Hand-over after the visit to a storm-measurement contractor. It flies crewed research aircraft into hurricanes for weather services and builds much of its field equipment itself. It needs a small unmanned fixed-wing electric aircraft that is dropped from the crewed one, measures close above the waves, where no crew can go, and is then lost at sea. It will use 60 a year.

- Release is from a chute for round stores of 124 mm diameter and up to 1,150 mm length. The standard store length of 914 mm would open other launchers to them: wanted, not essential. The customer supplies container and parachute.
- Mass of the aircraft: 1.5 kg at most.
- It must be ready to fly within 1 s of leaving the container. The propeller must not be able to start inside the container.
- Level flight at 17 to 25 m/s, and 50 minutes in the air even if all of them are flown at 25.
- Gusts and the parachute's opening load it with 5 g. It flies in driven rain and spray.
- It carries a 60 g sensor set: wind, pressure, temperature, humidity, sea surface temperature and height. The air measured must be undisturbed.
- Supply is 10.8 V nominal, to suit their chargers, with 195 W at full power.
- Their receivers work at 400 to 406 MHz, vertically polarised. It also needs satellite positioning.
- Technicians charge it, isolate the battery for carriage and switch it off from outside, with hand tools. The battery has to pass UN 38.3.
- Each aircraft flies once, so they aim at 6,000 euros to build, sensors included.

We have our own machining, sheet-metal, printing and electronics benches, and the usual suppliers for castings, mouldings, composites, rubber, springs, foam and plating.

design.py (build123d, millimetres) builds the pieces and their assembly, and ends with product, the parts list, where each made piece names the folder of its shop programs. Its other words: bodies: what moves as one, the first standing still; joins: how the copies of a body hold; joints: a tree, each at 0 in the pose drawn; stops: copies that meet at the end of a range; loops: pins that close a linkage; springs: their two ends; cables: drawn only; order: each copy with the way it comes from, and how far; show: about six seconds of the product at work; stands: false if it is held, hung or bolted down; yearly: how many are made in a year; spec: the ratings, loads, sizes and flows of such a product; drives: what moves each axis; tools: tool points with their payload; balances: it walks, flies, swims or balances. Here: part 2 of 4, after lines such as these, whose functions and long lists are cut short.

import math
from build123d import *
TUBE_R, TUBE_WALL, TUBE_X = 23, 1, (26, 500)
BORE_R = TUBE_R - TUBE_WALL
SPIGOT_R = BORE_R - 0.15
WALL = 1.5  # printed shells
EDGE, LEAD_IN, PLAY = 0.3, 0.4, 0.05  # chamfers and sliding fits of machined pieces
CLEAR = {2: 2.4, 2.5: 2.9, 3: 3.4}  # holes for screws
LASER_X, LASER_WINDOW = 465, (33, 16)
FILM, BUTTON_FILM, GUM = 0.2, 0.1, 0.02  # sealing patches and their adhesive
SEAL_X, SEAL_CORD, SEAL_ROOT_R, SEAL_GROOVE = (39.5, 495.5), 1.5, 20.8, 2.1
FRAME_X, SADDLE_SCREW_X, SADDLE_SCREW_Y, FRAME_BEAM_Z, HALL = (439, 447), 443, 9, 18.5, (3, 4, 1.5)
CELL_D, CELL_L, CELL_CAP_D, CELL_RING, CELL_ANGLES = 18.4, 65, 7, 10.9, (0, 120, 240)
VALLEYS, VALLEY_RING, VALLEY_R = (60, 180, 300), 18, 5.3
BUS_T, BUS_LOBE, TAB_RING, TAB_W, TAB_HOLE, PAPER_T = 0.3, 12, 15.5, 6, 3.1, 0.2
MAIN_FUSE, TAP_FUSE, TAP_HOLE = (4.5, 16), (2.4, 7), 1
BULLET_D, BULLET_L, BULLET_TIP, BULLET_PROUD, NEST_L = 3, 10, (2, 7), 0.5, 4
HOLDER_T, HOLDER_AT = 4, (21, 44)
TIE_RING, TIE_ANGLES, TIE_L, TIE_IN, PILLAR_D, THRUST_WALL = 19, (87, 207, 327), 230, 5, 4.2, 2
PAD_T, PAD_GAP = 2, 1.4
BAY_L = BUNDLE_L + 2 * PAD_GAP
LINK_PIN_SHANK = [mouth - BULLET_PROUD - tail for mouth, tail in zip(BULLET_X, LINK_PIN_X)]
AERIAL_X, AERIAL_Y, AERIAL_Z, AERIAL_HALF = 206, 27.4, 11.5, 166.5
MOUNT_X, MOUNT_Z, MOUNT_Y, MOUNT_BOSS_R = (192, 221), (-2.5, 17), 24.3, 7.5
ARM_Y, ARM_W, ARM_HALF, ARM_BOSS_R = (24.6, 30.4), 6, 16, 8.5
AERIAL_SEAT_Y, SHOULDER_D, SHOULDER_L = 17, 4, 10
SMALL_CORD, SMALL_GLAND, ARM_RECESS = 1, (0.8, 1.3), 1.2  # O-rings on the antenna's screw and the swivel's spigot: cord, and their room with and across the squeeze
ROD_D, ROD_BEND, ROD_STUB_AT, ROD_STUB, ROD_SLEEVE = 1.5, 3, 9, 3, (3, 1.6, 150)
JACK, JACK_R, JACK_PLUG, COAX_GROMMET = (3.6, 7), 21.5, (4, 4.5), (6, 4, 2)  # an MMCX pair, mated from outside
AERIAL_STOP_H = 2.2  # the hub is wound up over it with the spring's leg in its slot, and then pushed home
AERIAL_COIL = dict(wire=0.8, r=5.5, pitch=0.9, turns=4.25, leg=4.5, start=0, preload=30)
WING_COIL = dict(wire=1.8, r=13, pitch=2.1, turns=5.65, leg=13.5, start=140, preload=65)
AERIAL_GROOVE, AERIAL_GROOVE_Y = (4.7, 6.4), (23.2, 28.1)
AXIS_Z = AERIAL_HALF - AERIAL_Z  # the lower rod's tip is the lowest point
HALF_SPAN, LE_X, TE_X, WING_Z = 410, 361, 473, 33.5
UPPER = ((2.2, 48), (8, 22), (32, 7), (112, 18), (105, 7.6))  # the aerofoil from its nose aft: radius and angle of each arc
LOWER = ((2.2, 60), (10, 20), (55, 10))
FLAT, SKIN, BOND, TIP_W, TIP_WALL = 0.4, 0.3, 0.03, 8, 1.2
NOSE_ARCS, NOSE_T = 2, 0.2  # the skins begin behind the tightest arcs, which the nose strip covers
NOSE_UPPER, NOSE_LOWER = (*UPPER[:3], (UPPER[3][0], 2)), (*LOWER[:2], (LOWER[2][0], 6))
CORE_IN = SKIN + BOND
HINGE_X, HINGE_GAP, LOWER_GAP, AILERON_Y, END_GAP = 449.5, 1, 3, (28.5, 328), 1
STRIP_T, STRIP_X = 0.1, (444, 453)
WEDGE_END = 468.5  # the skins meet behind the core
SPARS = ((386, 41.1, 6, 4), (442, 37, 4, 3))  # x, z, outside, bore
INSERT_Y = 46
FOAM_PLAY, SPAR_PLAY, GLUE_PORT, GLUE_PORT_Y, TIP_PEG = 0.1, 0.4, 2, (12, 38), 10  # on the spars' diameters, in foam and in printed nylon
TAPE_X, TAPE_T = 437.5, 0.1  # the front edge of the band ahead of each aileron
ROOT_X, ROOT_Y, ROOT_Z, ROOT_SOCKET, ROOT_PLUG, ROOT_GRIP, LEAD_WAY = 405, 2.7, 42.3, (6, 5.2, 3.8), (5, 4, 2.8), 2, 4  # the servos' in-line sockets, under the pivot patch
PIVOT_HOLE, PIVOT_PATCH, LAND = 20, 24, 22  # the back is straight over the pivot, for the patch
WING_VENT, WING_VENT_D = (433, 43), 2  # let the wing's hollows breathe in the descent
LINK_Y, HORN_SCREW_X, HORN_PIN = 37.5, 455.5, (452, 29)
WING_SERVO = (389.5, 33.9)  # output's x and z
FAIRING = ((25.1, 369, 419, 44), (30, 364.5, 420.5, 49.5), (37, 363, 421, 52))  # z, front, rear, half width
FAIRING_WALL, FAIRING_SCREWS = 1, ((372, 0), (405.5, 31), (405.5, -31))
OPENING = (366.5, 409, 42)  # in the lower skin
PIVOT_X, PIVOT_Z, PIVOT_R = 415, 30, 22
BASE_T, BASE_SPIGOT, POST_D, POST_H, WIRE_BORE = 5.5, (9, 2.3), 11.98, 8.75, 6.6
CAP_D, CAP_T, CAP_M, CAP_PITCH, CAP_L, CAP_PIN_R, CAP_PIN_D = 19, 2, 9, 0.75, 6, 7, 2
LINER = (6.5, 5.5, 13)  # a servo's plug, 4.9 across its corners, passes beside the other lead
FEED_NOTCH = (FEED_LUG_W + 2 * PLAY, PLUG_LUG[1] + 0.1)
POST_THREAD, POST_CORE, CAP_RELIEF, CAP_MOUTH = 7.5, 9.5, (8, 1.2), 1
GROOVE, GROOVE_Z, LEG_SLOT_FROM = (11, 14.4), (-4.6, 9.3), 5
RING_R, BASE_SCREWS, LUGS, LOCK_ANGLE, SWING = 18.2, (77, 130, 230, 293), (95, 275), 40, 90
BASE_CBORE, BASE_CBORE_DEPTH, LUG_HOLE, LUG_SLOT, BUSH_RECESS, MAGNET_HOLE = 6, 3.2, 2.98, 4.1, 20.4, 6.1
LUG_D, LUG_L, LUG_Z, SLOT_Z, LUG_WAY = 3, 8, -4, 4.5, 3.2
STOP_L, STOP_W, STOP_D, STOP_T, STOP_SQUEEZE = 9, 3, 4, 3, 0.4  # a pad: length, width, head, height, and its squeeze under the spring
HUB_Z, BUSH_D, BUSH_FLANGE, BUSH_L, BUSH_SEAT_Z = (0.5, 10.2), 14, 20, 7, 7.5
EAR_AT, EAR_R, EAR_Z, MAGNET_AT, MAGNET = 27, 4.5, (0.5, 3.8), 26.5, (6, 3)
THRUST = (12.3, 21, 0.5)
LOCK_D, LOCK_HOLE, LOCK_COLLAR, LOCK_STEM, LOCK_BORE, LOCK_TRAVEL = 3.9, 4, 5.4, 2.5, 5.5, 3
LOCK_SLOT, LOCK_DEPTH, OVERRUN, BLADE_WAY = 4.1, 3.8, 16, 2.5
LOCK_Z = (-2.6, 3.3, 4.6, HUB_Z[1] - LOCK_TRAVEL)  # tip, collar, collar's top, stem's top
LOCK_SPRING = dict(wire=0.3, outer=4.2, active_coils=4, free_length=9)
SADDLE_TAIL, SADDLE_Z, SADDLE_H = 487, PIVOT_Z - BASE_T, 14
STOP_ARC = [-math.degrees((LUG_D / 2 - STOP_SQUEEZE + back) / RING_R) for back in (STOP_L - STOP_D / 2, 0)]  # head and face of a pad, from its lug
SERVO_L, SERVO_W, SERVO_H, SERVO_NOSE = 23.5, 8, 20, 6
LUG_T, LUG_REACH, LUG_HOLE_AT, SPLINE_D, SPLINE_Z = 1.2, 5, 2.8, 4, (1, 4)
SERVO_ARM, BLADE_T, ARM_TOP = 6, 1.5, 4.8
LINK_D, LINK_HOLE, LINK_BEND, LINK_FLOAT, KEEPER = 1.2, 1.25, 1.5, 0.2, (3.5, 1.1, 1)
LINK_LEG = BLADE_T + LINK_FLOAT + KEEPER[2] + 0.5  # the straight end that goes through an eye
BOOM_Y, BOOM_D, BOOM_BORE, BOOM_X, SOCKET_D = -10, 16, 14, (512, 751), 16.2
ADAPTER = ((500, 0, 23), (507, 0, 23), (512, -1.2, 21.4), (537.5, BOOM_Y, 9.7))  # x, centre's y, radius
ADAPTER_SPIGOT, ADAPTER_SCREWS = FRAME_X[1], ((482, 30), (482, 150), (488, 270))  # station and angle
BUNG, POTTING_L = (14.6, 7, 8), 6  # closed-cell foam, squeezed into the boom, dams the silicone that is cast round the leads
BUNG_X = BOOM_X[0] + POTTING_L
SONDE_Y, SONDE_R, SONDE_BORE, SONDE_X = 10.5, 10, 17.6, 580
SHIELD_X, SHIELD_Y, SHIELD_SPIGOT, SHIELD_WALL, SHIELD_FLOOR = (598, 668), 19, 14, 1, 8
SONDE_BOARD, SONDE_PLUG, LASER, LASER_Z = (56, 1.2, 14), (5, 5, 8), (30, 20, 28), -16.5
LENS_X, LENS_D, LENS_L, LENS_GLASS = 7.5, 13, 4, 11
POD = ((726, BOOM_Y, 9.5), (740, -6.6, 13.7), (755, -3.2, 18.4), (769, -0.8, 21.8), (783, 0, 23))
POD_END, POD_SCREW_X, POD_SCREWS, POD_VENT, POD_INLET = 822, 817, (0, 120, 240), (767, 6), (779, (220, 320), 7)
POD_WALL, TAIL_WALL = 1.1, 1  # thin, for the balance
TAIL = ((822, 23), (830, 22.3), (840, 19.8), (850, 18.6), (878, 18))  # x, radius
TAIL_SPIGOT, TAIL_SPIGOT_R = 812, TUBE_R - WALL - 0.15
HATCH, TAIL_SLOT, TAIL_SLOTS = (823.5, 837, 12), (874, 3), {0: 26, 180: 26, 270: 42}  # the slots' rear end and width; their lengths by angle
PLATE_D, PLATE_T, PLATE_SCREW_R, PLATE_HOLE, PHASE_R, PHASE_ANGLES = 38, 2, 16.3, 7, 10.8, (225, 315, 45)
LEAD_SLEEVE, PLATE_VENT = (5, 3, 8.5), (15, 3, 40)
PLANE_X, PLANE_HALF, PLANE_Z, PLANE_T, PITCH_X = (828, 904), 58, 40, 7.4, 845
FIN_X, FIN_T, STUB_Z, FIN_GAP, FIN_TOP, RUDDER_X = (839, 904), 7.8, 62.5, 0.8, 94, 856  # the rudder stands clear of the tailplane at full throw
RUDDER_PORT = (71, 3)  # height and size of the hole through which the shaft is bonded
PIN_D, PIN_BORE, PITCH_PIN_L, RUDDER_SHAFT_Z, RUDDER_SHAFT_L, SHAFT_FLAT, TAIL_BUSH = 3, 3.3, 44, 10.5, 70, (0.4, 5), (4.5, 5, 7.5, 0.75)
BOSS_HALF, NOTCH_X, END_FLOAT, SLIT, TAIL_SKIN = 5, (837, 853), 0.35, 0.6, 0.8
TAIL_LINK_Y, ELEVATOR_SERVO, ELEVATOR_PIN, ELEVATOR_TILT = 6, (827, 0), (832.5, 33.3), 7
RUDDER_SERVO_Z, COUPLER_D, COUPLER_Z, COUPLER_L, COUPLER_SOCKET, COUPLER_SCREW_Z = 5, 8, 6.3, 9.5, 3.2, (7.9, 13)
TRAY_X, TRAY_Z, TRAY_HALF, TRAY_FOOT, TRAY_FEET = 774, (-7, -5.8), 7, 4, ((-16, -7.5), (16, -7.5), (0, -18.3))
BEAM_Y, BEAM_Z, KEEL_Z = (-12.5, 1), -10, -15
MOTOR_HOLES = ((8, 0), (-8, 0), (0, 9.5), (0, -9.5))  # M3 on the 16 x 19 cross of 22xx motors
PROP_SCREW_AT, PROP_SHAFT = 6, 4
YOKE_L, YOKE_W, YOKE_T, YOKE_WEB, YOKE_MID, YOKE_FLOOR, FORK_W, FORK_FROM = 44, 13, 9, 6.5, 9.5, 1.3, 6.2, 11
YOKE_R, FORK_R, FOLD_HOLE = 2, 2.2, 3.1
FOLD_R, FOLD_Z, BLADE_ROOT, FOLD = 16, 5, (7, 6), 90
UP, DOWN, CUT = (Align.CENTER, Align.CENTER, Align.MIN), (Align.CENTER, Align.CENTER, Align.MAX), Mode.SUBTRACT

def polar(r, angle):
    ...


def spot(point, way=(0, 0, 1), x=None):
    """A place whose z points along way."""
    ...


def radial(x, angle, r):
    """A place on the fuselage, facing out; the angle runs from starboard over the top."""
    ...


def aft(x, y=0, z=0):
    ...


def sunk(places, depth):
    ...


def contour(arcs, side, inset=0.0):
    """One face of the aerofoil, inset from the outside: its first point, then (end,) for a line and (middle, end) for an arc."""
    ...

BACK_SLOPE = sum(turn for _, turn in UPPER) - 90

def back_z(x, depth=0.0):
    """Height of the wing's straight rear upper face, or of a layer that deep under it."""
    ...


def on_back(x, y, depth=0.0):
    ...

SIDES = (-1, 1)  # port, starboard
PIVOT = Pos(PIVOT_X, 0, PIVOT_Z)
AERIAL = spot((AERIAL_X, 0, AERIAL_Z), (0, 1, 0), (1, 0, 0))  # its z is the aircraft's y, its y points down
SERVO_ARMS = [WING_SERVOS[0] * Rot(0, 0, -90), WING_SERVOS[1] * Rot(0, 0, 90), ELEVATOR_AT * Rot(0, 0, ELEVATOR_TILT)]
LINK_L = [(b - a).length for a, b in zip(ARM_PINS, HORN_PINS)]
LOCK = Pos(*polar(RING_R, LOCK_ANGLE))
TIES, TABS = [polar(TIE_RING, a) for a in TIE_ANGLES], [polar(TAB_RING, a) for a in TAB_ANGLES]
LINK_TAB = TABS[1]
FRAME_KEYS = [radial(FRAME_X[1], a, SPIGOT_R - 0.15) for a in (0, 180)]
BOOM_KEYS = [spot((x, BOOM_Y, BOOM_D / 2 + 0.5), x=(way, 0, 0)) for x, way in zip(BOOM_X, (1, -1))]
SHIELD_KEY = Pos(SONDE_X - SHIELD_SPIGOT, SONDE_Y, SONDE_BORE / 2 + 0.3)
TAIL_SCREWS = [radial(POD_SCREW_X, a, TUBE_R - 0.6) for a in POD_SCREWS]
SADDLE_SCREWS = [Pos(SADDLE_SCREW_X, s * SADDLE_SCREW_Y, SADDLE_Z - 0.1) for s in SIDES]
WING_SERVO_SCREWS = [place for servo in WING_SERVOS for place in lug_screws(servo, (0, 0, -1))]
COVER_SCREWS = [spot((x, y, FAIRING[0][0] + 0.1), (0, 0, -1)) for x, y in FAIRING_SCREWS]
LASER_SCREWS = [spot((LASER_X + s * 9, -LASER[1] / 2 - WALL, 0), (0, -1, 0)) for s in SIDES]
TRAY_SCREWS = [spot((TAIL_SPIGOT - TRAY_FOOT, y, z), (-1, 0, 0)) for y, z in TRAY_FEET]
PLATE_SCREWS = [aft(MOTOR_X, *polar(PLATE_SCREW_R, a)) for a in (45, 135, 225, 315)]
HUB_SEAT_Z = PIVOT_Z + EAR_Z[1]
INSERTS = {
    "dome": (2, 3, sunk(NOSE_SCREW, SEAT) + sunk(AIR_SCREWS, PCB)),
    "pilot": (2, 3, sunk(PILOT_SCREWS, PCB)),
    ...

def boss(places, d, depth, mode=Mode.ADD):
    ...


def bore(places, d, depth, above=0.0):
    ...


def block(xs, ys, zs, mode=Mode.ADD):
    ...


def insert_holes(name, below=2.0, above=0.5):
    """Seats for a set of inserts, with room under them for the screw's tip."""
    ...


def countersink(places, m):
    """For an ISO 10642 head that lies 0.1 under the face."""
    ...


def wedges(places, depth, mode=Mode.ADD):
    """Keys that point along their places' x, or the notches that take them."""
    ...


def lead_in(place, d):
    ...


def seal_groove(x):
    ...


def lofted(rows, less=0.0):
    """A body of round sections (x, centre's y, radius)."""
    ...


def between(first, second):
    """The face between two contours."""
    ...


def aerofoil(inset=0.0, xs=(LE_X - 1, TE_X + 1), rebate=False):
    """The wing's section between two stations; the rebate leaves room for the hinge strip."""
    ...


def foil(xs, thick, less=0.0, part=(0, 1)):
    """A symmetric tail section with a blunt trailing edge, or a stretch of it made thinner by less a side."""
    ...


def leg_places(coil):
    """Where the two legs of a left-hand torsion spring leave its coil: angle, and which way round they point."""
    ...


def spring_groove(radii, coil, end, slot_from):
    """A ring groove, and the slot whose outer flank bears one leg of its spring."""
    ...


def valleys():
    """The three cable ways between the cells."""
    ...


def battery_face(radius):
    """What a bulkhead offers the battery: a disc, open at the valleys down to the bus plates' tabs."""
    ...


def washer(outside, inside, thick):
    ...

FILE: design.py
def make_cell_holder():
    """Two rings on three pillars; the tie rods lie in the pillars, whose length sets the pads' squeeze"""
    tab, tie = Vector(LINK_TAB), Vector(TIES[2])
    with BuildPart() as holder:
        with BuildSketch(*(Plane.XY.offset(z) for z in (PAD_GAP + BUS_T, BAY_L - PAD_GAP - BUS_T - NEST_L))):  # nests behind the links' tabs take the force of plugging
            SlotCenterPoint((tab + tie) / 2, tie, 3)
            with Locations(tab):
                Circle(TAB_W / 2)
                Circle(BULLET_D / 2 + 0.2, mode=CUT)
        extrude(amount=NEST_L)
        with BuildSketch(*(Plane.XY.offset(z) for z in HOLDER_AT)):
            Circle(SPIGOT_R - 0.1)
            with PolarLocations(CELL_RING, len(CELL_ANGLES)):
                Circle(CELL_D / 2 + 0.2, mode=CUT)
            Circle(CELL_RING - 2, mode=CUT)
            add(valleys(), mode=CUT)
        extrude(amount=HOLDER_T)
        with Locations(*TIES):
            Cylinder(PILLAR_D / 2, BAY_L, align=UP)
            Hole(CLEAR[2] / 2)
        for start, end in ((0, HOLDER_AT[0]), (HOLDER_AT[0] + HOLDER_T, HOLDER_AT[1]), (HOLDER_AT[1] + HOLDER_T, BAY_L)):  # open between the rings, to let the powder out
            with BuildSketch(Plane.XY.offset(start)):
                with PolarLocations(TIE_RING + 2, len(TIES), TIE_ANGLES[0]):
                    Rectangle(4, 1.6)
            extrude(amount=end - start, mode=CUT)
    return holder.part


def make_cell_insulator():
    """Fish paper between the cans' rims and the plate on the plus caps"""
    with BuildPart() as paper:
        with BuildSketch():
            Circle(CELL_RING + 1)
            with PolarLocations(CELL_RING, len(CELL_ANGLES)):
                Circle(CELL_D / 2)
                Circle(CELL_CAP_D / 2 + 0.5, mode=CUT)
        extrude(amount=PAPER_T)
    return paper.part


def bus_plate(tabs):
    """Nickel-plated strip with tabs (angle, hole). What they carry is soldered on before the plate is spot-welded to its three cells."""
    with BuildPart() as plate:
        with BuildSketch() as outline:
            RegularPolygon(CELL_RING + BUS_LOBE, len(CELL_ANGLES))
            fillet(outline.vertices(), BUS_LOBE / 2)
            for angle, hole in tabs:
                with Locations(Rot(0, 0, angle) * Pos(TAB_RING - 3, 0)):
                    SlotCenterToCenter(6, TAB_W)
                with Locations(polar(TAB_RING, angle)):
                    Circle(hole / 2, mode=CUT)
        extrude(amount=BUS_T)
    return plate.part


def make_bus_plate():
    return bus_plate([(VALLEYS[0], TAB_HOLE)])


def make_plus_plate():
    """One tab takes the main fuse, the other the fuse of the monitor's top tap"""
    return bus_plate([(VALLEYS[0], TAP_HOLE + 0.5), (VALLEYS[2], TAP_HOLE)])


def link_pin(shank):
    d, length = BULLET_TIP
    with BuildPart() as pin:
        with BuildSketch(Plane.XZ):
            Polygon((0, 0), (BULLET_D / 2, 0), (BULLET_D / 2, shank - EDGE), (BULLET_D / 2 - EDGE, shank), (d / 2, shank), (d / 2, shank + length - LEAD_IN), (d / 2 - LEAD_IN, shank + length),
                    (0, shank + length), align=None)
        revolve()
    return pin.part


def make_long_link_pin():
    """Reaches through the bulkhead"""
    return link_pin(LINK_PIN_SHANK[0])


def make_short_link_pin():
    return link_pin(LINK_PIN_SHANK[1])


def make_battery_pad():
    with BuildPart() as pad:
        extrude(battery_face(BORE_R - 2), amount=PAD_T)
        with Locations(*TIES):
            Hole(PILLAR_D / 2 + 0.3)
    return pad.part


# ================================================================ antenna
def make_antenna_mount():
    with BuildPart() as mount:
        block((MOUNT_X[0], AERIAL_X), (TUBE_R / 2, MOUNT_Y), (MOUNT_Z[0], AERIAL_Z - ARM_W / 2))
        block((AERIAL_X, MOUNT_X[1]), (TUBE_R / 2, MOUNT_Y), MOUNT_Z)
        fillet([edge for edge in mount.edges().filter_by(Axis.Y) if edge.center().X in MOUNT_X], 2)
        boss([AERIAL * Pos(0, 0, MOUNT_Y)], 2 * MOUNT_BOSS_R, TUBE_R / 2)
        with BuildSketch(Plane(AERIAL).offset(MOUNT_Y)):  # stops the arm upright and folded
            with Locations((-ARM_W / 2, ARM_W / 2)):
                RectangleRounded(AERIAL_X - ARM_W / 2 - MOUNT_X[0], AERIAL_Z - ARM_W / 2 - MOUNT_Z[0], 2, align=(Align.MAX, Align.MIN))
            Circle(ARM_BOSS_R + 0.5, mode=CUT)
        extrude(amount=AERIAL_STOP_H)
        with BuildSketch(Plane.YZ.offset(MOUNT_X[0])):
            Circle(TUBE_R + 0.05)
        extrude(amount=MOUNT_X[1] - MOUNT_X[0], mode=CUT)
        with BuildSketch(Plane(AERIAL).offset(AERIAL_GROOVE_Y[0])):
            add(spring_groove(AERIAL_GROOVE, AERIAL_COIL, 0, 2.5))
        extrude(amount=MOUNT_Y - AERIAL_GROOVE_Y[0], mode=CUT)
        bore([AERIAL * Pos(0, 0, MOUNT_Y)], SHOULDER_D + 0.2, 12)
        bore([AERIAL * Pos(0, 0, MOUNT_Y)], 7.6, ARM_RECESS)
        bore([AERIAL * Pos(0, 0, MOUNT_Y - ARM_RECESS)], SHOULDER_D + 2 * SMALL_GLAND[0], SMALL_GLAND[1])
    return mount.part


def make_antenna_hub():
    """Built about its axis; z runs outboard from the aircraft's middle."""
    head_z = AERIAL_SEAT_Y + SHOULDER_L - 0.3
    with BuildPart() as hub:
        with BuildSketch(Plane.XY.offset(ARM_Y[0])):
            Circle(ARM_BOSS_R)
            RectangleRounded(ARM_W, 2 * ARM_HALF, 1)
        extrude(amount=ARM_Y[1] - ARM_Y[0])
        boss([Pos(0, 0, ARM_Y[0])], 7, ARM_RECESS + 0.1)
        with BuildSketch(Plane.XY.offset(ARM_Y[0])):
            add(spring_groove(AERIAL_GROOVE, AERIAL_COIL, 1, 2.5))
        extrude(amount=AERIAL_GROOVE_Y[1] - ARM_Y[0], mode=CUT)
        bore([Pos(0, 0, ARM_Y[1])], 7.5, ARM_Y[1] - head_z)
        bore([Pos(0, 0, ARM_Y[1])], SHOULDER_D + 0.3, 10)
        for s in SIDES:  # the rods lie in these, under the board
            block((-ROD_D / 2 - 0.05, ROD_D / 2 + 0.05), (s * (ROD_STUB_AT - 1), s * ARM_HALF), (AERIAL_Y - ROD_D / 2 - 0.05, ARM_Y[1]), CUT)
    return hub.part


def wire(d, corners, radius):
    """Round wire bent through these corners."""
    with BuildPart() as bent:
        with BuildLine() as path:
            FilletPolyline(*corners, radius=radius)
        with BuildSketch(Plane(corners[0], z_dir=Vector(corners[1]) - Vector(corners[0]))):
            Circle(d / 2)
        sweep(path=path.wire())
    return bent.part


ROD_PATH = ((0, AERIAL_HALF, AERIAL_Y), (0, ROD_STUB_AT, AERIAL_Y), (0, ROD_STUB_AT, AERIAL_Y + ROD_BEND + ROD_STUB))


def make_antenna_rod():
    return wire(ROD_D, ROD_PATH, ROD_BEND)


def make_coax_grommet():
    return washer(*COAX_GROMMET)


def make_antenna_sleeve():
    return washer(*ROD_SLEEVE)


def coil_path(coil):
    """The helix of a left-hand torsion spring that rises from z = 0, and the tips of its two level legs."""
    helix = Edge.make_helix(coil["pitch"], coil["pitch"] * coil["turns"], coil["r"], lefthand=True).rotate(Axis.Z, coil["start"])
    return helix, [helix @ end + Vector(*polar(coil["leg"], angle + 90 * way)) for end, (angle, way) in enumerate(leg_places(coil))]


def torsion_spring(coil):
    helix, tips = coil_path(coil)
    with BuildPart() as spring:
        with BuildSketch(Plane(helix @ 0, z_dir=helix % 0)):
            Circle(coil["wire"] / 2)
        sweep(path=helix, is_frenet=True)
        for end, tip in enumerate(tips):
            extrude(spring.faces().filter_by(GeomType.PLANE).sort_by_distance(helix @ end)[0], amount=coil["leg"], dir=(tip - helix @ end).normalized())
    return spring.part


def make_antenna_spring():
    return torsion_spring(AERIAL_COIL)


# ================================================================ swivel
def make_wing_saddle():
    with BuildPart() as saddle:
        with BuildSketch(Plane.XY.offset(SADDLE_Z)):
            with BuildLine():
                ThreePointArc((PIVOT_X, -PIVOT_R), (PIVOT_X - PIVOT_R, 0), (PIVOT_X, PIVOT_R))
                for s in SIDES:
                    TangentArc((PIVOT_X, s * PIVOT_R), (SADDLE_TAIL, s * 0.8), tangent=(1, 0))
                Line((SADDLE_TAIL, -0.8), (SADDLE_TAIL, 0.8))
            make_face()
        extrude(amount=-SADDLE_H)
        with BuildSketch(Plane.YZ.offset(LE_X)):
            Circle(TUBE_R + 0.05)
        extrude(amount=SADDLE_TAIL - LE_X + 1, mode=CUT)
        bore([Pos(PIVOT_X, 0, SADDLE_Z)], BASE_SPIGOT[0] + 0.2, 5)
        bore([Pos(PIVOT_X, 0, SADDLE_Z)], BASE_SPIGOT[0] + 2 * SMALL_GLAND[1], SMALL_GLAND[0])
        insert_holes("saddle", below=5)
        bore(SADDLE_SCREWS, CLEAR[2.5], 8)
        countersink(SADDLE_SCREWS, 2.5)
    return saddle.part


def ring_slot(start, end, width):
    """A curved slot on the circle of the lugs and the lock pin, between two angles."""
    with BuildSketch() as slot:
        SlotArc(Edge.make_circle(RING_R, start_angle=0, end_angle=end - start).rotate(Axis.Z, start), width)
    return slot.sketch


def lock_slot():
    return ring_slot(LOCK_ANGLE, LOCK_ANGLE + OVERRUN, LOCK_SLOT)


def blade_way():
    """It runs out to the rim, so that a blade can lift the pin for repacking."""
    with BuildSketch() as slot:
        SlotCenterPoint(polar((RING_R + PIVOT_R + 0.5) / 2, LOCK_ANGLE), polar(PIVOT_R + 0.5, LOCK_ANGLE), BLADE_WAY)
    return slot.sketch


def make_pivot_base():
    spigot_r, core_r, foot = BASE_SPIGOT[0] / 2, (CAP_M - CAP_PITCH) / 2, -BASE_T - BASE_SPIGOT[1]
    with BuildPart() as base:
        with BuildSketch(Plane.XZ):
            Polygon((WIRE_BORE / 2, foot), (spigot_r - LEAD_IN, foot), (spigot_r, foot + LEAD_IN), (spigot_r, -BASE_T), (PIVOT_R, -BASE_T), (PIVOT_R, 0), (POST_D / 2, 0),
                    (POST_D / 2, POST_H - LEAD_IN), (POST_D / 2 - LEAD_IN, POST_H), (CAP_M / 2, POST_H), (CAP_M / 2, POST_H - POST_THREAD), (core_r, POST_H - POST_THREAD),
                    (core_r, POST_H - POST_CORE), (WIRE_BORE / 2, POST_H - POST_CORE), align=None)
        revolve()
        extrude(spring_groove(GROOVE, WING_COIL, 0, LEG_SLOT_FROM), amount=GROOVE_Z[0], mode=CUT)
        with Locations(*(polar(RING_R, a) for a in BASE_SCREWS)):
            CounterBoreHole(CLEAR[3] / 2, BASE_CBORE / 2, BASE_CBORE_DEPTH)
        with Locations(*(polar(RING_R, a) for a in LUGS)):
            Hole(LUG_HOLE / 2)
        extrude(lock_slot(), amount=-LOCK_DEPTH, mode=CUT)
        extrude(blade_way(), amount=-LOCK_DEPTH, mode=CUT)
        block((0, BASE_SPIGOT[0]), (-FEED_NOTCH[0] / 2, FEED_NOTCH[0] / 2), (foot, foot + FEED_NOTCH[1]), CUT)  # clocks the plug, and ends below the O-ring
    return base.part


def hub_outline():
    with BuildSketch() as outline:
        Circle(PIVOT_R)
        SlotCenterToCenter(2 * EAR_AT, 2 * EAR_R, rotation=90)
        SlotCenterPoint((MAGNET_AT / 2, 0), (MAGNET_AT, 0), 2 * EAR_R)
        fillet([v for v in outline.vertices() if abs(math.hypot(v.X, v.Y) - PIVOT_R) < 0.01 and v.X > -PIVOT_R / 2], 3.5)
    return outline.sketch


def lug_slot():
    """The first lug's slot: its pad lies in one end, and the other stops the stowed wing."""
    return ring_slot(LUGS[0] + STOP_ARC[0], LUGS[0] + SWING - math.degrees((LUG_SLOT - LUG_D) / 2 / RING_R), LUG_SLOT)

def make_pivot_hub():
    with BuildPart() as hub:
        with BuildSketch(Plane.XY.offset(HUB_Z[0])):
            add(hub_outline())
        extrude(amount=EAR_Z[1] - HUB_Z[0])
        boss([Pos(0, 0, HUB_Z[1])], 2 * PIVOT_R, HUB_Z[1] - EAR_Z[1])
        with BuildSketch():
            add(spring_groove(GROOVE, WING_COIL, 1, LEG_SLOT_FROM))
        extrude(amount=GROOVE_Z[1], mode=CUT)
        with BuildSketch():
            with PolarLocations(0, len(LUGS)):
                add(lug_slot())
        extrude(amount=SLOT_Z, mode=CUT)
        with Locations((0, 0, HUB_Z[1])):
            CounterBoreHole(BUSH_D / 2, BUSH_RECESS / 2, HUB_Z[1] - BUSH_SEAT_Z)
        with Locations(LOCK * Pos(0, 0, HUB_Z[1])):
            CounterBoreHole(LOCK_HOLE / 2, LOCK_BORE / 2, HUB_Z[1] - LOCK_Z[1])
        with Locations((0, EAR_AT), (0, -EAR_AT)):
            Hole(CLEAR[2.5] / 2)
        with Locations((MAGNET_AT, 0)):
            Hole(MAGNET_HOLE / 2)
        with Locations(*(polar(RING_R, a) for a in LUGS)):  # the lugs are pressed in through these, once the spring is wound
            Hole(LUG_WAY / 2)
    return hub.part


def make_pivot_cap():
    """A hollow screw, turned by a pin spanner"""
    relief_r, relief_l = CAP_RELIEF[0] / 2, CAP_RELIEF[1]
    with BuildPart() as cap:
        with BuildSketch(Plane.XZ):
            Polygon((WIRE_BORE / 2, -CAP_L), (relief_r, -CAP_L), (CAP_M / 2, CAP_M / 2 - relief_r - CAP_L), (CAP_M / 2, -relief_l), (relief_r, -relief_l), (relief_r, 0), (CAP_D / 2, 0),
                    (CAP_D / 2, CAP_T), (WIRE_BORE / 2 + CAP_MOUTH, CAP_T), (WIRE_BORE / 2, CAP_T - CAP_MOUTH), align=None)
        revolve()
        with Locations((0, CAP_PIN_R), (0, -CAP_PIN_R)):
            Hole(CAP_PIN_D / 2)
    return cap.part


def make_wire_liner():
    return washer(*LINER)


def make_lock_pin():
    tip, collar, top, stem = LOCK_Z
    with BuildPart() as pin:
        with BuildSketch(Plane.XZ):
            Polygon((0, tip), (LOCK_D / 2 - EDGE, tip), (LOCK_D / 2, tip + EDGE), (LOCK_D / 2, collar), (LOCK_COLLAR / 2, collar), (LOCK_COLLAR / 2, top), (LOCK_STEM / 2, top),
                    (LOCK_STEM / 2, stem), (0, stem), align=None)
        revolve()
    return pin.part


def make_lock_spring():
    return washer(LOCK_SPRING["outer"], LOCK_SPRING["outer"] - 2 * LOCK_SPRING["wire"], HUB_Z[1] - LOCK_Z[2])


def make_wing_spring():
    return torsion_spring(WING_COIL)


def make_thrust_washer():
    return washer(THRUST[1], THRUST[0], THRUST[2])


def make_stop_pad():
    """90 Shore A, a damping grade that gives back under a quarter of the blow; narrower than its slot, so that it can shorten by half under the opening wing"""
    with BuildPart() as pad:
        with BuildSketch():
            Circle(RING_R + STOP_W / 2)
            Circle(RING_R - STOP_W / 2, mode=CUT)
            Polygon((0, 0), *(polar(2 * RING_R, a) for a in STOP_ARC), align=None, mode=Mode.INTERSECT)
            with Locations(polar(RING_R, STOP_ARC[0])):
                Circle(STOP_D / 2)
        extrude(amount=STOP_T)
    return pad.part


# ================================================================ wing
SKIN_HALF = HALF_SPAN - TIP_W
CORE_L = SKIN_HALF - INSERT_Y
CORE_END = HINGE_X - HINGE_GAP / 2
AILERON_L = AILERON_Y[1] - AILERON_Y[0]
HORN_W = 2 * (LINK_Y - AILERON_Y[0])
TIP_CORE_L = SKIN_HALF - AILERON_Y[1] - END_GAP
AILERON_CORE_X = (HINGE_X + HINGE_GAP / 2, WEDGE_END)
NOTCH_Y = (AILERON_Y[0] - END_GAP, AILERON_Y[1] + END_GAP)


def behind_nose(path):
    """A contour from the end of its tightest arcs on."""
    return [path[2 * NOSE_ARCS][-1:], *path[2 * NOSE_ARCS + 1:]]


def nose_band(uppers, lowers, insets):
    """The face between two insets of the aerofoil's nose, as far as these arcs go."""
    with BuildSketch() as band:
        for arcs, side in ((uppers, 1), (lowers, -1)):
            add(between(*(contour(arcs, side, inset)[:-1] for inset in insets)))
    return band.sketch


def wing_skin(arcs, side, opening):
    with BuildPart() as skin:
        with BuildSketch(Plane.XZ):
            add(between(*(behind_nose(contour(arcs, side, inset)) for inset in (0, SKIN))))
        extrude(amount=SKIN_HALF, both=True)
        for s in SIDES:
            block((CORE_END, TE_X + 1), [s * y for y in NOTCH_Y], (0, 60), CUT)
        extrude(opening, amount=60, mode=CUT)
    return skin.part


def make_upper_skin():
    with BuildSketch() as hole:
        with Locations((PIVOT_X, 0)):
            Circle(PIVOT_HOLE / 2)
        with Locations(*((WING_VENT[0], s * WING_VENT[1]) for s in SIDES)):
            Circle(WING_VENT_D / 2)
    return wing_skin(UPPER, 1, hole.sketch)


def lower_opening():
    with BuildSketch() as opening:
        offset(hub_outline().moved(Pos(PIVOT_X, 0)), 0.6)
        with Locations(((LE_X + OPENING[1]) / 2, 0)):
            RectangleRounded(OPENING[1] - LE_X, 2 * OPENING[2], 2)
        with Locations((OPENING[1], 0)):
            Rectangle(2 * (PIVOT_X - OPENING[1]), 2 * (EAR_AT + EAR_R + 0.6))
    return opening.sketch


def make_lower_skin():
    return wing_skin(LOWER, -1, lower_opening())


def make_nose_strip():
    """Hot-formed film that laps both skins, closes the leading edge and takes the rain."""
    with BuildPart() as strip:
        add(spanwise(nose_band(NOSE_UPPER, NOSE_LOWER, (-BOND, -BOND - NOSE_T)), 2 * SKIN_HALF))
        block((OPENING[0], PIVOT_X), (-OPENING[2], OPENING[2]), (0, WING_Z + 3), CUT)
    return strip.part


def core_section(play=FOAM_PLAY):
    with BuildSketch() as section:
        add(aerofoil(CORE_IN, (LE_X, CORE_END), rebate=True))
        add(nose_band(UPPER[:NOSE_ARCS], LOWER[:NOSE_ARCS], (0, CORE_IN)))
        for x, z, d, _ in SPARS:
            with Locations((x, z)):
                Circle((d + play) / 2, mode=CUT)
    return section.sketch


def tip_core_section():
    return aerofoil(CORE_IN, (CORE_END, WEDGE_END))


def aileron_section():
    """Its front face leans back, to let the aileron go down."""
    with BuildSketch() as section:
        add(aerofoil(CORE_IN, AILERON_CORE_X, rebate=True))
        Polygon((CORE_END, WING_Z), (CORE_END + LOWER_GAP, WING_Z), (AILERON_CORE_X[0], back_z(HINGE_X, 1.2)), (CORE_END, back_z(HINGE_X, 1.2)), align=None, mode=CUT)
    return section.sketch


def spanwise(section, length):
    with BuildPart() as piece:
        with BuildSketch(Plane.XZ):
            add(section)
        extrude(amount=length / 2, both=True)
    return piece.part


def make_wing_core():
    return spanwise(core_section(), CORE_L)


def make_tip_core():
    return spanwise(tip_core_section(), TIP_CORE_L)


def make_aileron_core():
    return spanwise(aileron_section(), AILERON_L - HORN_W)


def tip_cap(side):
    """Its edge is an arc about the pivot, so that no corner swings out as far as the tailplane."""
    with BuildSketch() as pocket:
        offset(aerofoil(), -TIP_WALL)
    with BuildPart() as hollow:
        with Locations((0, HALF_SPAN, 0)):
            add(spanwise(pocket.sketch, 2 * TIP_W))
        boss([Pos(PIVOT_X, 0, 60)], 2 * (HALF_SPAN - TIP_WALL), 60, Mode.INTERSECT)
    with BuildPart() as cap:
        with Locations((0, HALF_SPAN, 0)):
            add(spanwise(aerofoil(), 2 * TIP_W))
        boss([Pos(PIVOT_X, 0, 60)], 2 * HALF_SPAN, 60, Mode.INTERSECT)
        add(hollow.part, mode=CUT)
        for x, z, _, inside in SPARS:  # pegs that are bonded into the spars
            root = math.sqrt(HALF_SPAN**2 - (x - PIVOT_X) ** 2) - TIP_WALL / 2
            with BuildSketch(Plane(spot((x, root, z), (0, -1, 0)))):
                Circle((inside - 0.3) / 2)
            extrude(amount=root - SKIN_HALF + TIP_PEG)
        chamfer(cap.edges().group_by(Axis.Y)[0], LEAD_IN)
        if side < 0:
            mirror(about=Plane.XZ, mode=Mode.REPLACE)
    return cap.part


def make_port_tip_cap():
    return tip_cap(-1)


def make_starboard_tip_cap():
    return tip_cap(1)


def make_centre_insert():
    """Carries hub, servos and spars between the skins"""
    servo_top = WING_SERVO[1] + SERVO_W / 2 + 0.6
    with BuildPart() as insert:
        add(spanwise(core_section(SPAR_PLAY), 2 * INSERT_Y))
        add(spanwise(tip_core_section(), 2 * NOTCH_Y[0]))
        block((OPENING[0], 396), (-OPENING[2], OPENING[2]), (0, servo_top), CUT)  # servo bay
        for place in WING_SERVO_SCREWS:
            x, y, z = place.position
            block((x - LUG_HOLE_AT, x + LUG_HOLE_AT), (y - 3.3, y + 3.3), (0, z + LUG_T), CUT)
            block((x - LUG_HOLE_AT + 0.2, x + LUG_HOLE_AT - 0.2), (y - 3.3, y + 3.3), (z + LUG_T, servo_top))
        boss([Pos(*FAIRING_SCREWS[0], servo_top)], 6, servo_top - HUB_SEAT_Z)
        bore([PIVOT * Pos(0, 0, HUB_Z[1])], 2 * PIVOT_R + 0.3, HUB_Z[1])
        bore([PIVOT * Pos(0, 0, HUB_Z[1])], PIVOT_HOLE, 0, above=10)
        roof, seat = ROOT_Z + ROOT_SOCKET[2] / 2 + 0.05, ROOT_Y + ROOT_SOCKET[1] / 2 + 0.1
        block((SPARS[0][0] + 4.2, PIVOT_X), (-LEAD_WAY, LEAD_WAY), (0, roof), CUT)  # way of the servo leads
        block((ROOT_X - ROOT_SOCKET[0], PIVOT_X), (-seat, seat), (0, roof), CUT)  # their sockets are bedded here in silicone, which shuts that way
        for x, z, d, _ in SPARS:  # the spars slide in dry, and the epoxy is injected from above
            for s in SIDES:
                lead_in(spot((x, s * INSERT_Y, z), (0, s, 0)), d + SPAR_PLAY)
            bore([Pos(x, s * y, z) for s in SIDES for y in GLUE_PORT_Y], GLUE_PORT, 0, above=10)
        for s in SIDES:  # lightening
            block((410, 437), (s * 34, s * (INSERT_Y - 2)), (0, 60), CUT)
            block((423, 437), (s * 24, s * 35), (0, 60), CUT)
            block((447.5, 460), (s * 2, s * (NOTCH_Y[0] - 2)), (0, 60), CUT)
            block((374, 381), (s * 5, s * (OPENING[2] - 1)), (0, 60), CUT)
        insert_holes("servo", below=1.2, above=0)
        insert_holes("hub", above=0.1)
    return insert.part


def back_strip(xs, depth, thick, hole_y=None):
    """A flat strip as long as the aileron, lying in the wing's rear upper face."""
    with BuildPart() as strip:
        with BuildSketch(Plane(on_back(xs[0], 0, depth))):
            Rectangle((xs[1] - xs[0]) / polar(1, BACK_SLOPE)[0], AILERON_L, align=(Align.MIN, Align.CENTER))
            if hole_y:
                with Locations(((HORN_SCREW_X - xs[0]) / polar(1, BACK_SLOPE)[0], hole_y)):
                    Circle(CLEAR[2] / 2, mode=CUT)
        extrude(amount=-thick)
    return strip.part


HORN_Y = LINK_Y - sum(AILERON_Y) / 2  # of the starboard aileron, from its middle


def make_hinge_strip():
    return back_strip(STRIP_X, CORE_IN, STRIP_T)


def make_hinge_tape():
    """Guards the skin's edge where the hinge strip is bonded under it."""
    return back_strip((TAPE_X, CORE_END), -TAPE_T - GUM, TAPE_T)


def make_aileron_top():
    """The port one is the same piece turned over."""
    return back_strip((AILERON_CORE_X[0], TE_X), 0, SKIN, HORN_Y)


def make_aileron_bottom():
    with BuildPart() as skin:
        block((CORE_END + LOWER_GAP, TE_X), (-AILERON_L / 2, AILERON_L / 2), (WING_Z, WING_Z + SKIN))
        block((0, HORN_PIN[0] + 8), (HORN_Y - 1, HORN_Y + 1), (0, 60), CUT)
    return skin.part


def make_aileron_horn():
    x, z = HORN_PIN
    with BuildPart() as horn:
        add(spanwise(aileron_section(), HORN_W))
        with BuildSketch(Plane.XZ):
            Polygon((x - 2.1, z + 0.7), (x + 1.7, z - 1.4), (x + 7.5, WING_Z + 0.6), (x + 0.2, WING_Z + 0.6), align=None)
            with Locations((x, z)):
                Circle(2.3)
                Circle(LINK_HOLE / 2, mode=CUT)
        extrude(amount=BLADE_T / 2, both=True)
        bore([on_back(HORN_SCREW_X, 0) * Pos(0, 0, -CORE_IN)], 3, 3, above=1)
    return horn.part


def make_pivot_patch():
    with BuildPart() as film:
        Cylinder(PIVOT_PATCH / 2, FILM, align=UP)
    return film.part


def fairing_body(less):
    sections = []
    for z, front, rear, half in FAIRING:
        with BuildSketch(Plane.XY.offset(max(z, FAIRING[0][0] + less))) as section:
            with Locations(((front + rear) / 2, 0)):
                RectangleRounded(rear - front - 2 * less, 2 * (half - less), 5 - less)
        sections.append(section.sketch)
    return loft(sections, ruled=True, mode=Mode.PRIVATE)


def make_servo_fairing():
    outside, inside = fairing_body(0), fairing_body(FAIRING_WALL * 0.9)
    floor = FAIRING[0][0]
    with BuildPart() as fairing:
        add(outside)
        add(inside, mode=CUT)
        add(spanwise(aerofoil(-0.05), 4 * INSERT_Y), mode=CUT)
        add(spanwise(nose_band(NOSE_UPPER, NOSE_LOWER, (0, -NOSE_T - 0.1)), 4 * INSERT_Y), mode=CUT)
        boss([Pos(x, y, HUB_SEAT_Z) for x, y in FAIRING_SCREWS], 5.6, HUB_SEAT_Z - floor - 0.5)
        bore([PIVOT * Pos(0, 0, HUB_Z[1])], 2 * PIVOT_R + 2, 20)
        block((PIVOT_X - EAR_R - 0.6, PIVOT_X + 10), (-EAR_AT - EAR_R - 0.6, EAR_AT + EAR_R + 0.6), (floor - 1, HUB_SEAT_Z), CUT)  # the wing is lowered over the hub's ears
        block((PIVOT_X, PIVOT_X + 10), (-LINK_Y - 4.5, LINK_Y + 4.5), (floor + FAIRING_WALL, 40), CUT)  # the pushrods pass here
        with BuildSketch(Plane.XY.offset(floor)):  # room for the servo arms, and drains
            with Locations(*((WING_SERVO[0], s * LINK_Y) for s in SIDES)):
                SlotOverall(11, 3.5)
        extrude(amount=FAIRING_WALL, mode=CUT)
        bore(COVER_SCREWS, CLEAR[2], 12)
        countersink(COVER_SCREWS, 2)
    return fairing.part


def link_path(length):
    """A pushrod with an L bend at each end, pushed into both eyes from the side; they lie on z at x = 0 and x = length."""
    side, tip = BLADE_T / 2 + LINK_BEND, BLADE_T / 2 - LINK_LEG
    return (0, 0, tip), (0, 0, side), (length, 0, side), (length, 0, tip)


def make_aileron_pushrod():
    return wire(LINK_D, link_path(LINK_L[0]), LINK_BEND)


def make_elevator_pushrod():
    return wire(LINK_D, link_path(LINK_L[2]), LINK_BEND)


# ================================================================ boom and sonde
def make_boom_adapter():
    pocket = (LASER_X - LASER[0] / 2 - 0.2, LASER_X + LASER[0] / 2 + 0.2)
    half = LASER[1] / 2
    with BuildPart() as adapter:
        boss([aft(ADAPTER[1][0])], 2 * TUBE_R, ADAPTER[1][0] - TUBE_X[1])
        add(lofted(ADAPTER[1:3]))
        add(lofted(ADAPTER[2:]))
        boss([aft(TUBE_X[1])], 2 * SPIGOT_R, TUBE_X[1] - ADAPTER_SPIGOT)
        chamfer(adapter.edges().sort_by(Axis.X)[0], 0.6)
        boss([aft(SONDE_X, SONDE_Y)], 2 * SONDE_R, SONDE_X - TUBE_X[1] - 1)
        bore([aft(SEAL_X[1] - 2.5)], 2 * (SPIGOT_R - WALL), SEAL_X[1] - ADAPTER_SPIGOT)
        bore([aft(SEAL_X[1] + 2.5)], 2 * (SEAL_ROOT_R - WALL), 5)
        bore([aft(ADAPTER[1][0])], 2 * (SPIGOT_R - WALL), ADAPTER[1][0] - SEAL_X[1] - 2.5)
        seal_groove(SEAL_X[1])
        add(lofted([(ADAPTER[1][0], 0, SPIGOT_R), (ADAPTER[2][0], ADAPTER[2][1], ADAPTER[2][2] - 0.3), (530, -7.4, 12.9)][::2], WALL), mode=CUT)
        bore([aft(SONDE_X, SONDE_Y)], SONDE_BORE, SONDE_X - ADAPTER[1][0] - 2)
        boss([aft(ADAPTER[-1][0] - 1, BOOM_Y)], 2 * ADAPTER[-1][2], ADAPTER[-1][0] - BOOM_X[0] + 0.5)
        bore([aft(ADAPTER[-1][0], BOOM_Y)], SOCKET_D, ADAPTER[-1][0] - BOOM_X[0], above=1)
        bore([aft(BOOM_X[0], BOOM_Y)], BOOM_BORE, 4)
        lead_in(aft(ADAPTER[-1][0], BOOM_Y), SOCKET_D)
        lead_in(aft(SONDE_X, SONDE_Y), SONDE_BORE)
        wedges([BOOM_KEYS[0], SHIELD_KEY], 1.5)
        with BuildSketch(Plane.YZ.offset(pocket[0] - WALL)):  # cradle of the laser altimeter
            Circle(SPIGOT_R - 0.05)
            with Locations((0, 5)):
                Rectangle(2 * (half + WALL), 30, align=(Align.CENTER, Align.MAX), mode=Mode.INTERSECT)
        extrude(amount=pocket[1] - pocket[0] + 2 * WALL)
        block(pocket, (-half, half + 0.3), (LASER_Z, TUBE_R), CUT)
        with BuildSketch(Plane.XY.offset(LASER_Z)):
            with Locations((LASER_X, 0)):
                SlotOverall(LASER[0] - 0.6, 14)
        extrude(amount=-8, mode=CUT)
        bore(LASER_SCREWS, CLEAR[2], WALL)
        bore(LASER_SCREWS, 7, 0, above=TUBE_R)  # ways for the driver
        boss([radial(x, a, SPIGOT_R - 0.5) for x, a in ADAPTER_SCREWS], 7, 5.5)
        wedges(FRAME_KEYS, 1.3, CUT)
        insert_holes("adapter")
    return adapter.part


def make_laser_bezel():
    """Fills the tube's window round the lenses; it is bonded in from outside."""
    rims = [Pos(LASER_X + s * LENS_X, 0, LASER_Z - LENS_L) for s in SIDES]
    with BuildPart() as bezel:
        with BuildSketch(Plane.XY.offset(-TUBE_R - 1)):
            with Locations((LASER_X, 0)):
                SlotOverall(*(size - 0.2 for size in LASER_WINDOW))
        extrude(amount=TUBE_R / 2)
        bore([aft(TUBE_X[1])], 2 * BORE_R - 0.1, TUBE_X[1] - FRAME_X[0])
        boss(rims, LENS_D, TUBE_R + LASER_Z - LENS_L)
        boss([aft(TUBE_X[1])], 2 * TUBE_R + 0.2, TUBE_X[1] - FRAME_X[0], Mode.INTERSECT)
        bore(rims, LENS_GLASS, TUBE_R)
    return bezel.part


def make_boom_bung():
    return washer(*BUNG)


def make_boom_potting():
    """Cast round each core, it shuts the hull off from the open tail"""
    with BuildPart() as potting:
        boss([aft(BUNG_X, BOOM_Y)], BOOM_BORE, POTTING_L)
        for core in BOOM_CORES:
            _, y, z = next(point for _, point, _ in core["through"] if point[0] > BUNG_X)
            bore([aft(BUNG_X, y, z - AXIS_Z)], core["d"], POTTING_L)
    return potting.part


def sonde_slot():
    """Passes the sonde's board and its plug; seen along the tube, in the shield's front face."""
    with BuildSketch(Plane(aft(SHIELD_X[0], SONDE_Y))) as slot:
        Rectangle(SONDE_BOARD[1] + 0.2, SONDE_BOARD[2] + 0.2)
        Rectangle(SONDE_PLUG[1] + 0.6, SONDE_PLUG[2] + 0.6)
    return slot.sketch


def make_sonde_potting():
    """Cast into the slot, it holds the sonde and shuts the hull off from the shield"""
    with BuildPart() as potting:
        extrude(sonde_slot(), amount=-SHIELD_FLOOR)
        add(SONDE_AT * make_sonde(), mode=CUT)
    return potting.part


def make_sonde_shield():
    with BuildPart() as shield:
        boss([aft(SHIELD_X[0], SONDE_Y)], 2 * SONDE_R, SHIELD_X[0] - SONDE_X)
        boss([aft(SONDE_X, SONDE_Y)], SONDE_BORE - 0.3, SHIELD_SPIGOT)
        chamfer(shield.edges().sort_by(Axis.X)[0], 0.6)
        with BuildSketch(Plane.YZ.offset(SHIELD_X[0])):  # open at both ends, so that the air flows through
            with Locations(((SONDE_Y + SHIELD_Y) / 2, 0)):
                SlotCenterToCenter(SHIELD_Y - SONDE_Y, 2 * SONDE_R)
                SlotCenterToCenter(SHIELD_Y - SONDE_Y, 2 * (SONDE_R - SHIELD_WALL), mode=CUT)
        extrude(amount=SHIELD_X[1] - SHIELD_X[0])
        bore([aft(SHIELD_X[0] - SHIELD_FLOOR, SONDE_Y)], SONDE_BORE - 3, SHIELD_X[0] - SONDE_X + SHIELD_SPIGOT)
        extrude(sonde_slot(), amount=-SHIELD_FLOOR, mode=CUT)
        wedges([SHIELD_KEY], 2, CUT)
    return shield.part


# ================================================================ tail
def make_tail_pod():
    with BuildPart() as pod:
        add(lofted(POD))
        boss([aft(POD_END)], 2 * TUBE_R, POD_END - POD[-1][0])
        add(lofted([(POD[1][0] - 4, -7.6, 12.4), *POD[2:]], POD_WALL), mode=CUT)
        bore([aft(TAIL_SPIGOT)], 2 * (TUBE_R - POD_WALL), TAIL_SPIGOT - POD[-1][0])
        bore([aft(POD_END)], 2 * (TUBE_R - WALL), POD_END - TAIL_SPIGOT)
        boss([aft(BOOM_X[1] + WALL, BOOM_Y)], SOCKET_D + 2.4, BOOM_X[1] + WALL - POD[0][0] - 1)
        bore([aft(BOOM_X[1], BOOM_Y)], SOCKET_D, 30)
        bore([aft(BOOM_X[1], BOOM_Y)], BOOM_BORE, 0, above=WALL)
        lead_in(spot((POD[0][0], BOOM_Y, 0), (-1, 0, 0)), SOCKET_D)
        wedges(BOOM_KEYS[1:], 1.5)
        bore(TAIL_SCREWS, 7.5, 0, above=2)
        bore(TAIL_SCREWS, CLEAR[2.5], 2)
        bore([Pos(*POD_VENT, TUBE_R)], 2.5, 8)
        bore([radial(POD_INLET[0], a, TUBE_R) for a in POD_INLET[1]], POD_INLET[2], 3)  # cooling air for the speed controller
        bore([radial(TAIL_SPIGOT - 6, 270, TUBE_R)], 3, 3)  # drain
    return pod.part


def make_tail_frame():
    rows = [(x, 0, r) for x, r in TAIL]
    rear = TAIL[-1][0]
    with BuildPart() as frame:
        add(lofted(rows))
        with BuildSketch(Plane.XY.offset(12)):  # pylon and stub fin
            add(foil(FIN_X, FIN_T))
        extrude(amount=STUB_Z - 12)
        with BuildSketch(Plane.XZ):  # clear of the motor
            Polygon((rear, 0), (FIN_X[1] + 1, 0), (FIN_X[1] + 1, PLANE_Z - 3), (rear + 10, PLANE_Z - 3), (rear, PLANE_Z - 15), align=None)
        extrude(amount=FIN_T, both=True, mode=CUT)
        boss([spot((PITCH_X, BOSS_HALF, PLANE_Z), (0, 1, 0))], 9, 2 * BOSS_HALF)
        add(lofted(rows, TAIL_WALL), mode=CUT)
        for part, foot in (((0.33, 0.57), 12), ((0.55, 0.82), PLANE_Z - 2)):  # the pylon is hollow
            with BuildSketch(Plane.XY.offset(foot)):
                add(foil(FIN_X, FIN_T, TAIL_SKIN, part))
            extrude(amount=STUB_Z - foot - 1.2, mode=CUT)
        with BuildSketch(Plane.YZ.offset(TAIL_SPIGOT)):
            Circle(TAIL_SPIGOT_R)
        extrude(amount=POD_END - TAIL_SPIGOT)
        chamfer(frame.edges().sort_by(Axis.X)[0], 0.5)
        boss([aft(POD_END + WALL)], 2 * TUBE_R - 1.5, WALL)
        bore([aft(POD_END + WALL)], 2 * (TAIL_SPIGOT_R - WALL), POD_END + WALL - TAIL_SPIGOT)
        boss([radial(POD_SCREW_X, a, TAIL_SPIGOT_R - 0.5) for a in POD_SCREWS], 7, 5)
        boss(sunk(TRAY_SCREWS, TRAY_FOOT), 5.8, 7)
        boss(sunk(PLATE_SCREWS, PLATE_T), 6, 34)  # ribs that carry the motor plate
        block(HATCH[:2], (-HATCH[2], HATCH[2]), (12, 30), CUT)
        for angle, length in TAIL_SLOTS.items():  # cooling slots; the one in the belly drains the rain
            with BuildSketch(Plane(radial(TAIL_SLOT[0] - length / 2, angle, TUBE_R))):
                SlotOverall(length, TAIL_SLOT[1])
            extrude(amount=-TUBE_R / 2, mode=CUT)
        bore([spot((PITCH_X, BOSS_HALF, PLANE_Z), (0, 1, 0))], TAIL_BUSH[0] + 0.1, 2 * BOSS_HALF)
        bore([Pos(RUDDER_X, 0, STUB_Z)], TAIL_BUSH[0] + 0.1, TAIL_BUSH[1])
        bore([Pos(RUDDER_X, 0, STUB_Z)], PIN_D + 0.6, STUB_Z - 12)
        bore([spot((RUDDER_X, TUBE_R, COUPLER_SCREW_Z[1]), (0, 1, 0))], 3.5, TUBE_R - 5)  # way for the key
        with BuildSketch(Plane(SERVO_ARMS[2]).offset(TUBE_R)):  # the elevator's arm goes on through here
            SlotCenterPoint((SERVO_ARM / 2 - 0.5, 0), (0, 0), 6.5)
        extrude(amount=-TUBE_R / 2, mode=CUT)
        insert_holes("pod")
        insert_holes("tail")
    return frame.part


def make_tailplane():
    x, z = ELEVATOR_PIN
    with BuildPart() as plane:
        with BuildSketch(Plane.XZ):
            with Locations((0, PLANE_Z)):
                add(foil(PLANE_X, PLANE_T))
        extrude(amount=PLANE_HALF, both=True)
        with BuildSketch(Plane.XZ):  # two cells, open to the slit
            with Locations((0, PLANE_Z)):
                for part in ((0.025, 0.44), (0.452, 0.84)):
                    add(foil(PLANE_X, PLANE_T, TAIL_SKIN, part))
        extrude(amount=PLANE_HALF - 1, both=True, mode=CUT)
        with BuildSketch(Plane.XZ):  # lands of the pin
            with Locations((0, PLANE_Z)):
                add(foil(PLANE_X, PLANE_T, TAIL_SKIN / 2, (0.19, 0.26)))
        extrude(amount=PITCH_PIN_L / 2, both=True)
        with BuildSketch(Plane.XZ):  # solid bridge between the halves; double skins take the horn's load back to the pin
            with Locations((0, PLANE_Z)):
                add(foil(PLANE_X, PLANE_T, TAIL_SKIN / 2, (0.02, 0.21)))
                add(foil(PLANE_X, PLANE_T, 2 * TAIL_SKIN, (0.13, 0.18)), mode=CUT)
        extrude(amount=TAIL_LINK_Y + 5, both=True)
        with BuildSketch(Plane.XY.offset(PLANE_Z)):  # slit for the stub fin
            add(foil((FIN_X[0], FIN_X[1] + 0.5), FIN_T + 0.4, -SLIT, (0.1, 1)))
            with Locations((sum(NOTCH_X) / 2, 0)):
                RectangleRounded(NOTCH_X[1] - NOTCH_X[0], 2 * (BOSS_HALF + TAIL_BUSH[3] + END_FLOAT), 1.5)
        extrude(amount=PLANE_T, both=True, mode=CUT)
        with BuildSketch(Plane.XZ.offset(-TAIL_LINK_Y)):  # horn; the wing's tip swings past ahead of it
            Polygon((x - 2, z), (x + 1.9, z - 0.6), (x + 4.5, PLANE_Z), (x - 2, PLANE_Z), align=None)
            with Locations((x, z)):
                Circle(2)
                Circle(LINK_HOLE / 2, mode=CUT)
        extrude(amount=BLADE_T / 2, both=True)
        bore([spot((PITCH_X, -PLANE_HALF, PLANE_Z), (0, -1, 0))], PIN_BORE, PLANE_HALF + PITCH_PIN_L / 2 + 1)
        bore([spot((PITCH_X, PLANE_HALF, PLANE_Z), (0, 1, 0))], PIN_BORE, 2)
    return plane.part

def make_rudder():
    foot = STUB_Z + FIN_GAP
    with BuildPart() as rudder:
        with BuildSketch(Plane.XY.offset(foot)):
            add(foil(FIN_X, FIN_T))
        extrude(amount=FIN_TOP - foot)
        with BuildSketch(Plane.XY.offset(foot)):  # hollow, open below
            add(foil(FIN_X, FIN_T, TAIL_SKIN, (0.05, 0.2)))
            add(foil(FIN_X, FIN_T, TAIL_SKIN, (0.33, 0.82)))
        extrude(amount=FIN_TOP - foot - 1.2, mode=CUT)
        bore([Pos(RUDDER_X, 0, FIN_TOP)], PIN_BORE, FIN_TOP - foot)
        bore([spot((RUDDER_X, -FIN_T, RUDDER_PORT[0]), (0, -1, 0))], RUDDER_PORT[1], FIN_T)
    return rudder.part


def make_pitch_pin():
    return slug(PIN_D, PITCH_PIN_L, EDGE)


def make_rudder_shaft():
    with BuildPart() as shaft:
        add(slug(PIN_D, RUDDER_SHAFT_L, EDGE))
        block((-PIN_D, PIN_D), (PIN_D / 2 - SHAFT_FLAT[0], PIN_D), (0, SHAFT_FLAT[1]), CUT)
    return shaft.part


def make_rudder_coupler():
    with BuildPart() as coupler:
        add(slug(COUPLER_D, COUPLER_L, EDGE))
        Hole((PIN_D + PLAY) / 2)
        Cylinder((SPLINE_D + PLAY) / 2, COUPLER_SOCKET, align=UP, mode=CUT)
        bore([spot((0, COUPLER_D / 2, z - COUPLER_Z), (0, 1, 0)) for z in COUPLER_SCREW_Z], 2, COUPLER_D / 2)
    return coupler.part


def make_tail_tray():
    """A keeled beam on three feet: it beds the elevator's servo, and carries the rudder's and the speed controller"""
    posts, foot = INSERTS["tray"][2], TAIL_SPIGOT - TRAY_FOOT
    bed, lug_x = ELEVATOR_SERVO[1] - SERVO_W / 2, RUDDER_X + SERVO_NOSE - SERVO_L - LUG_REACH
    root, side = lug_x + LUG_REACH - EDGE, -SERVO_W / 2 - EDGE
    with BuildPart() as tray:
        with BuildSketch(Plane.YZ.offset(foot)):
            SlotCenterPoint((0, TRAY_FEET[1][1]), TRAY_FEET[1], 5.6)
            SlotCenterPoint((0, (TRAY_FEET[1][1] + TRAY_FEET[2][1]) / 2), TRAY_FEET[2], 5.6)
        extrude(amount=TRAY_FOOT)
        block((TRAY_X, foot), (-TRAY_HALF, TRAY_HALF), TRAY_Z)
        block((posts[1].position.X - 1, lug_x - EDGE), BEAM_Y, (BEAM_Z, bed))
        block((lug_x - EDGE, root), (BEAM_Y[0], -LUG_T / 2), (BEAM_Z, bed))
        with BuildSketch(Plane.XZ):
            Polygon((TAIL_SPIGOT, KEEL_Z), (TAIL_SPIGOT + 8, KEEL_Z), (lug_x - 4, BEAM_Z), (TAIL_SPIGOT, BEAM_Z), align=None)
        extrude(amount=BEAM_Y[1], both=True)
        block((root - 2, posts[2].position.X), (side - 1.8, side), (BEAM_Z, -1.5))  # spine beside the rudder's servo
        boss(posts[:2], 5.2, posts[0].position.Z - BEAM_Z)
        boss(posts[2:], 5.2, 5.5)
        insert_holes("tray", below=1.2, above=0)
        bore(TRAY_SCREWS, CLEAR[2], TRAY_FOOT)
    return tray.part


def make_motor_plate():
    with BuildPart() as plate:
        with BuildSketch():
            Circle(PLATE_D / 2)
            Circle(PLATE_HOLE / 2, mode=CUT)
            with Locations(*MOTOR_HOLES):
                Circle(CLEAR[3] / 2, mode=CUT)
            with PolarLocations(PLATE_SCREW_R, 4, 45):
                Circle(CLEAR[2] / 2, mode=CUT)
            with PolarLocations(PHASE_R, 4, 45):  # for the leads and cooling air
                Circle(LEAD_SLEEVE[0] / 2 + 0.05, mode=CUT)
            with PolarLocations(0, 4, -PLATE_VENT[2] / 2):
                SlotArc(Edge.make_circle(PLATE_VENT[0], start_angle=0, end_angle=PLATE_VENT[2]), PLATE_VENT[1], mode=CUT)
        extrude(amount=PLATE_T)
    return plate.part


def make_lead_sleeve():
    return washer(*LEAD_SLEEVE)


def make_propeller_yoke():
    with BuildPart() as yoke:
        with BuildSketch():
            RectangleRounded(YOKE_L, YOKE_W, YOKE_R)
        extrude(amount=YOKE_T)
        block((-YOKE_MID, YOKE_MID), (-YOKE_W, YOKE_W), (YOKE_WEB, YOKE_T), CUT)
        with BuildSketch(Plane.XY.offset(YOKE_FLOOR)):  # forks; their floors stop the blades
            with Locations(*((s * (FORK_FROM + 10), 0) for s in SIDES)):
                RectangleRounded(20, FORK_W, FORK_R)
        extrude(amount=YOKE_T, mode=CUT)
        Hole((PROP_SHAFT + PLAY) / 2)
        with Locations(*((s * PROP_SCREW_AT, 0) for s in SIDES)):
            Hole(CLEAR[3] / 2)
        pins = [spot((s * FOLD_R, s * YOKE_W / 2, FOLD_Z), (0, s, 0)) for s in SIDES]
        bore(pins, 3, YOKE_W)
        bore(pins, FOLD_HOLE, YOKE_W / 2)
    return yoke.part


# ================================================================ bought pieces
def screw(kind, m, length):
    """The head bears on z = 0 (a countersunk one lies under it)."""
    head, high, key = {"cap": ({2: 3.8, 2.5: 4.5, 3: 5.5}[m], m, 0.8 * m), "button": (1.89 * m, 0.55 * m, 0.63 * m), "pan": (2 * m, 0.8 * m, 0), "sunk": (2.24 * m, 0, 0.63 * m), "set": (0, 0, 0.45 * m)}[kind]
    with BuildPart() as piece:
        Cylinder(m / 2, length, align=DOWN)
        chamfer(piece.edges().sort_by(Axis.Z)[0], 0.12 * m)
        if kind == "sunk":
            Cone(m / 2, head / 2, 0.62 * m, align=DOWN)
        elif high:
            Cylinder(head / 2, high, align=UP)
            fillet(piece.edges().sort_by(Axis.Z)[-1], {"cap": 0.1, "button": 0.85, "pan": 0.55}[kind] * high)
        with BuildSketch(Plane.XY.offset(high)):
            if key:
                RegularPolygon(key / 2, 6, major_radius=False)
            else:
                Rectangle(1.1 * m, 0.25 * m)
                Rectangle(0.25 * m, 1.1 * m)
        extrude(amount=-0.42 * m, mode=CUT)
    return piece.part


def make_insert(m, length):
    with BuildPart() as insert:
        Cylinder((m + 1) / 2, length, align=DOWN)
        Hole(m / 2)
    return insert.part
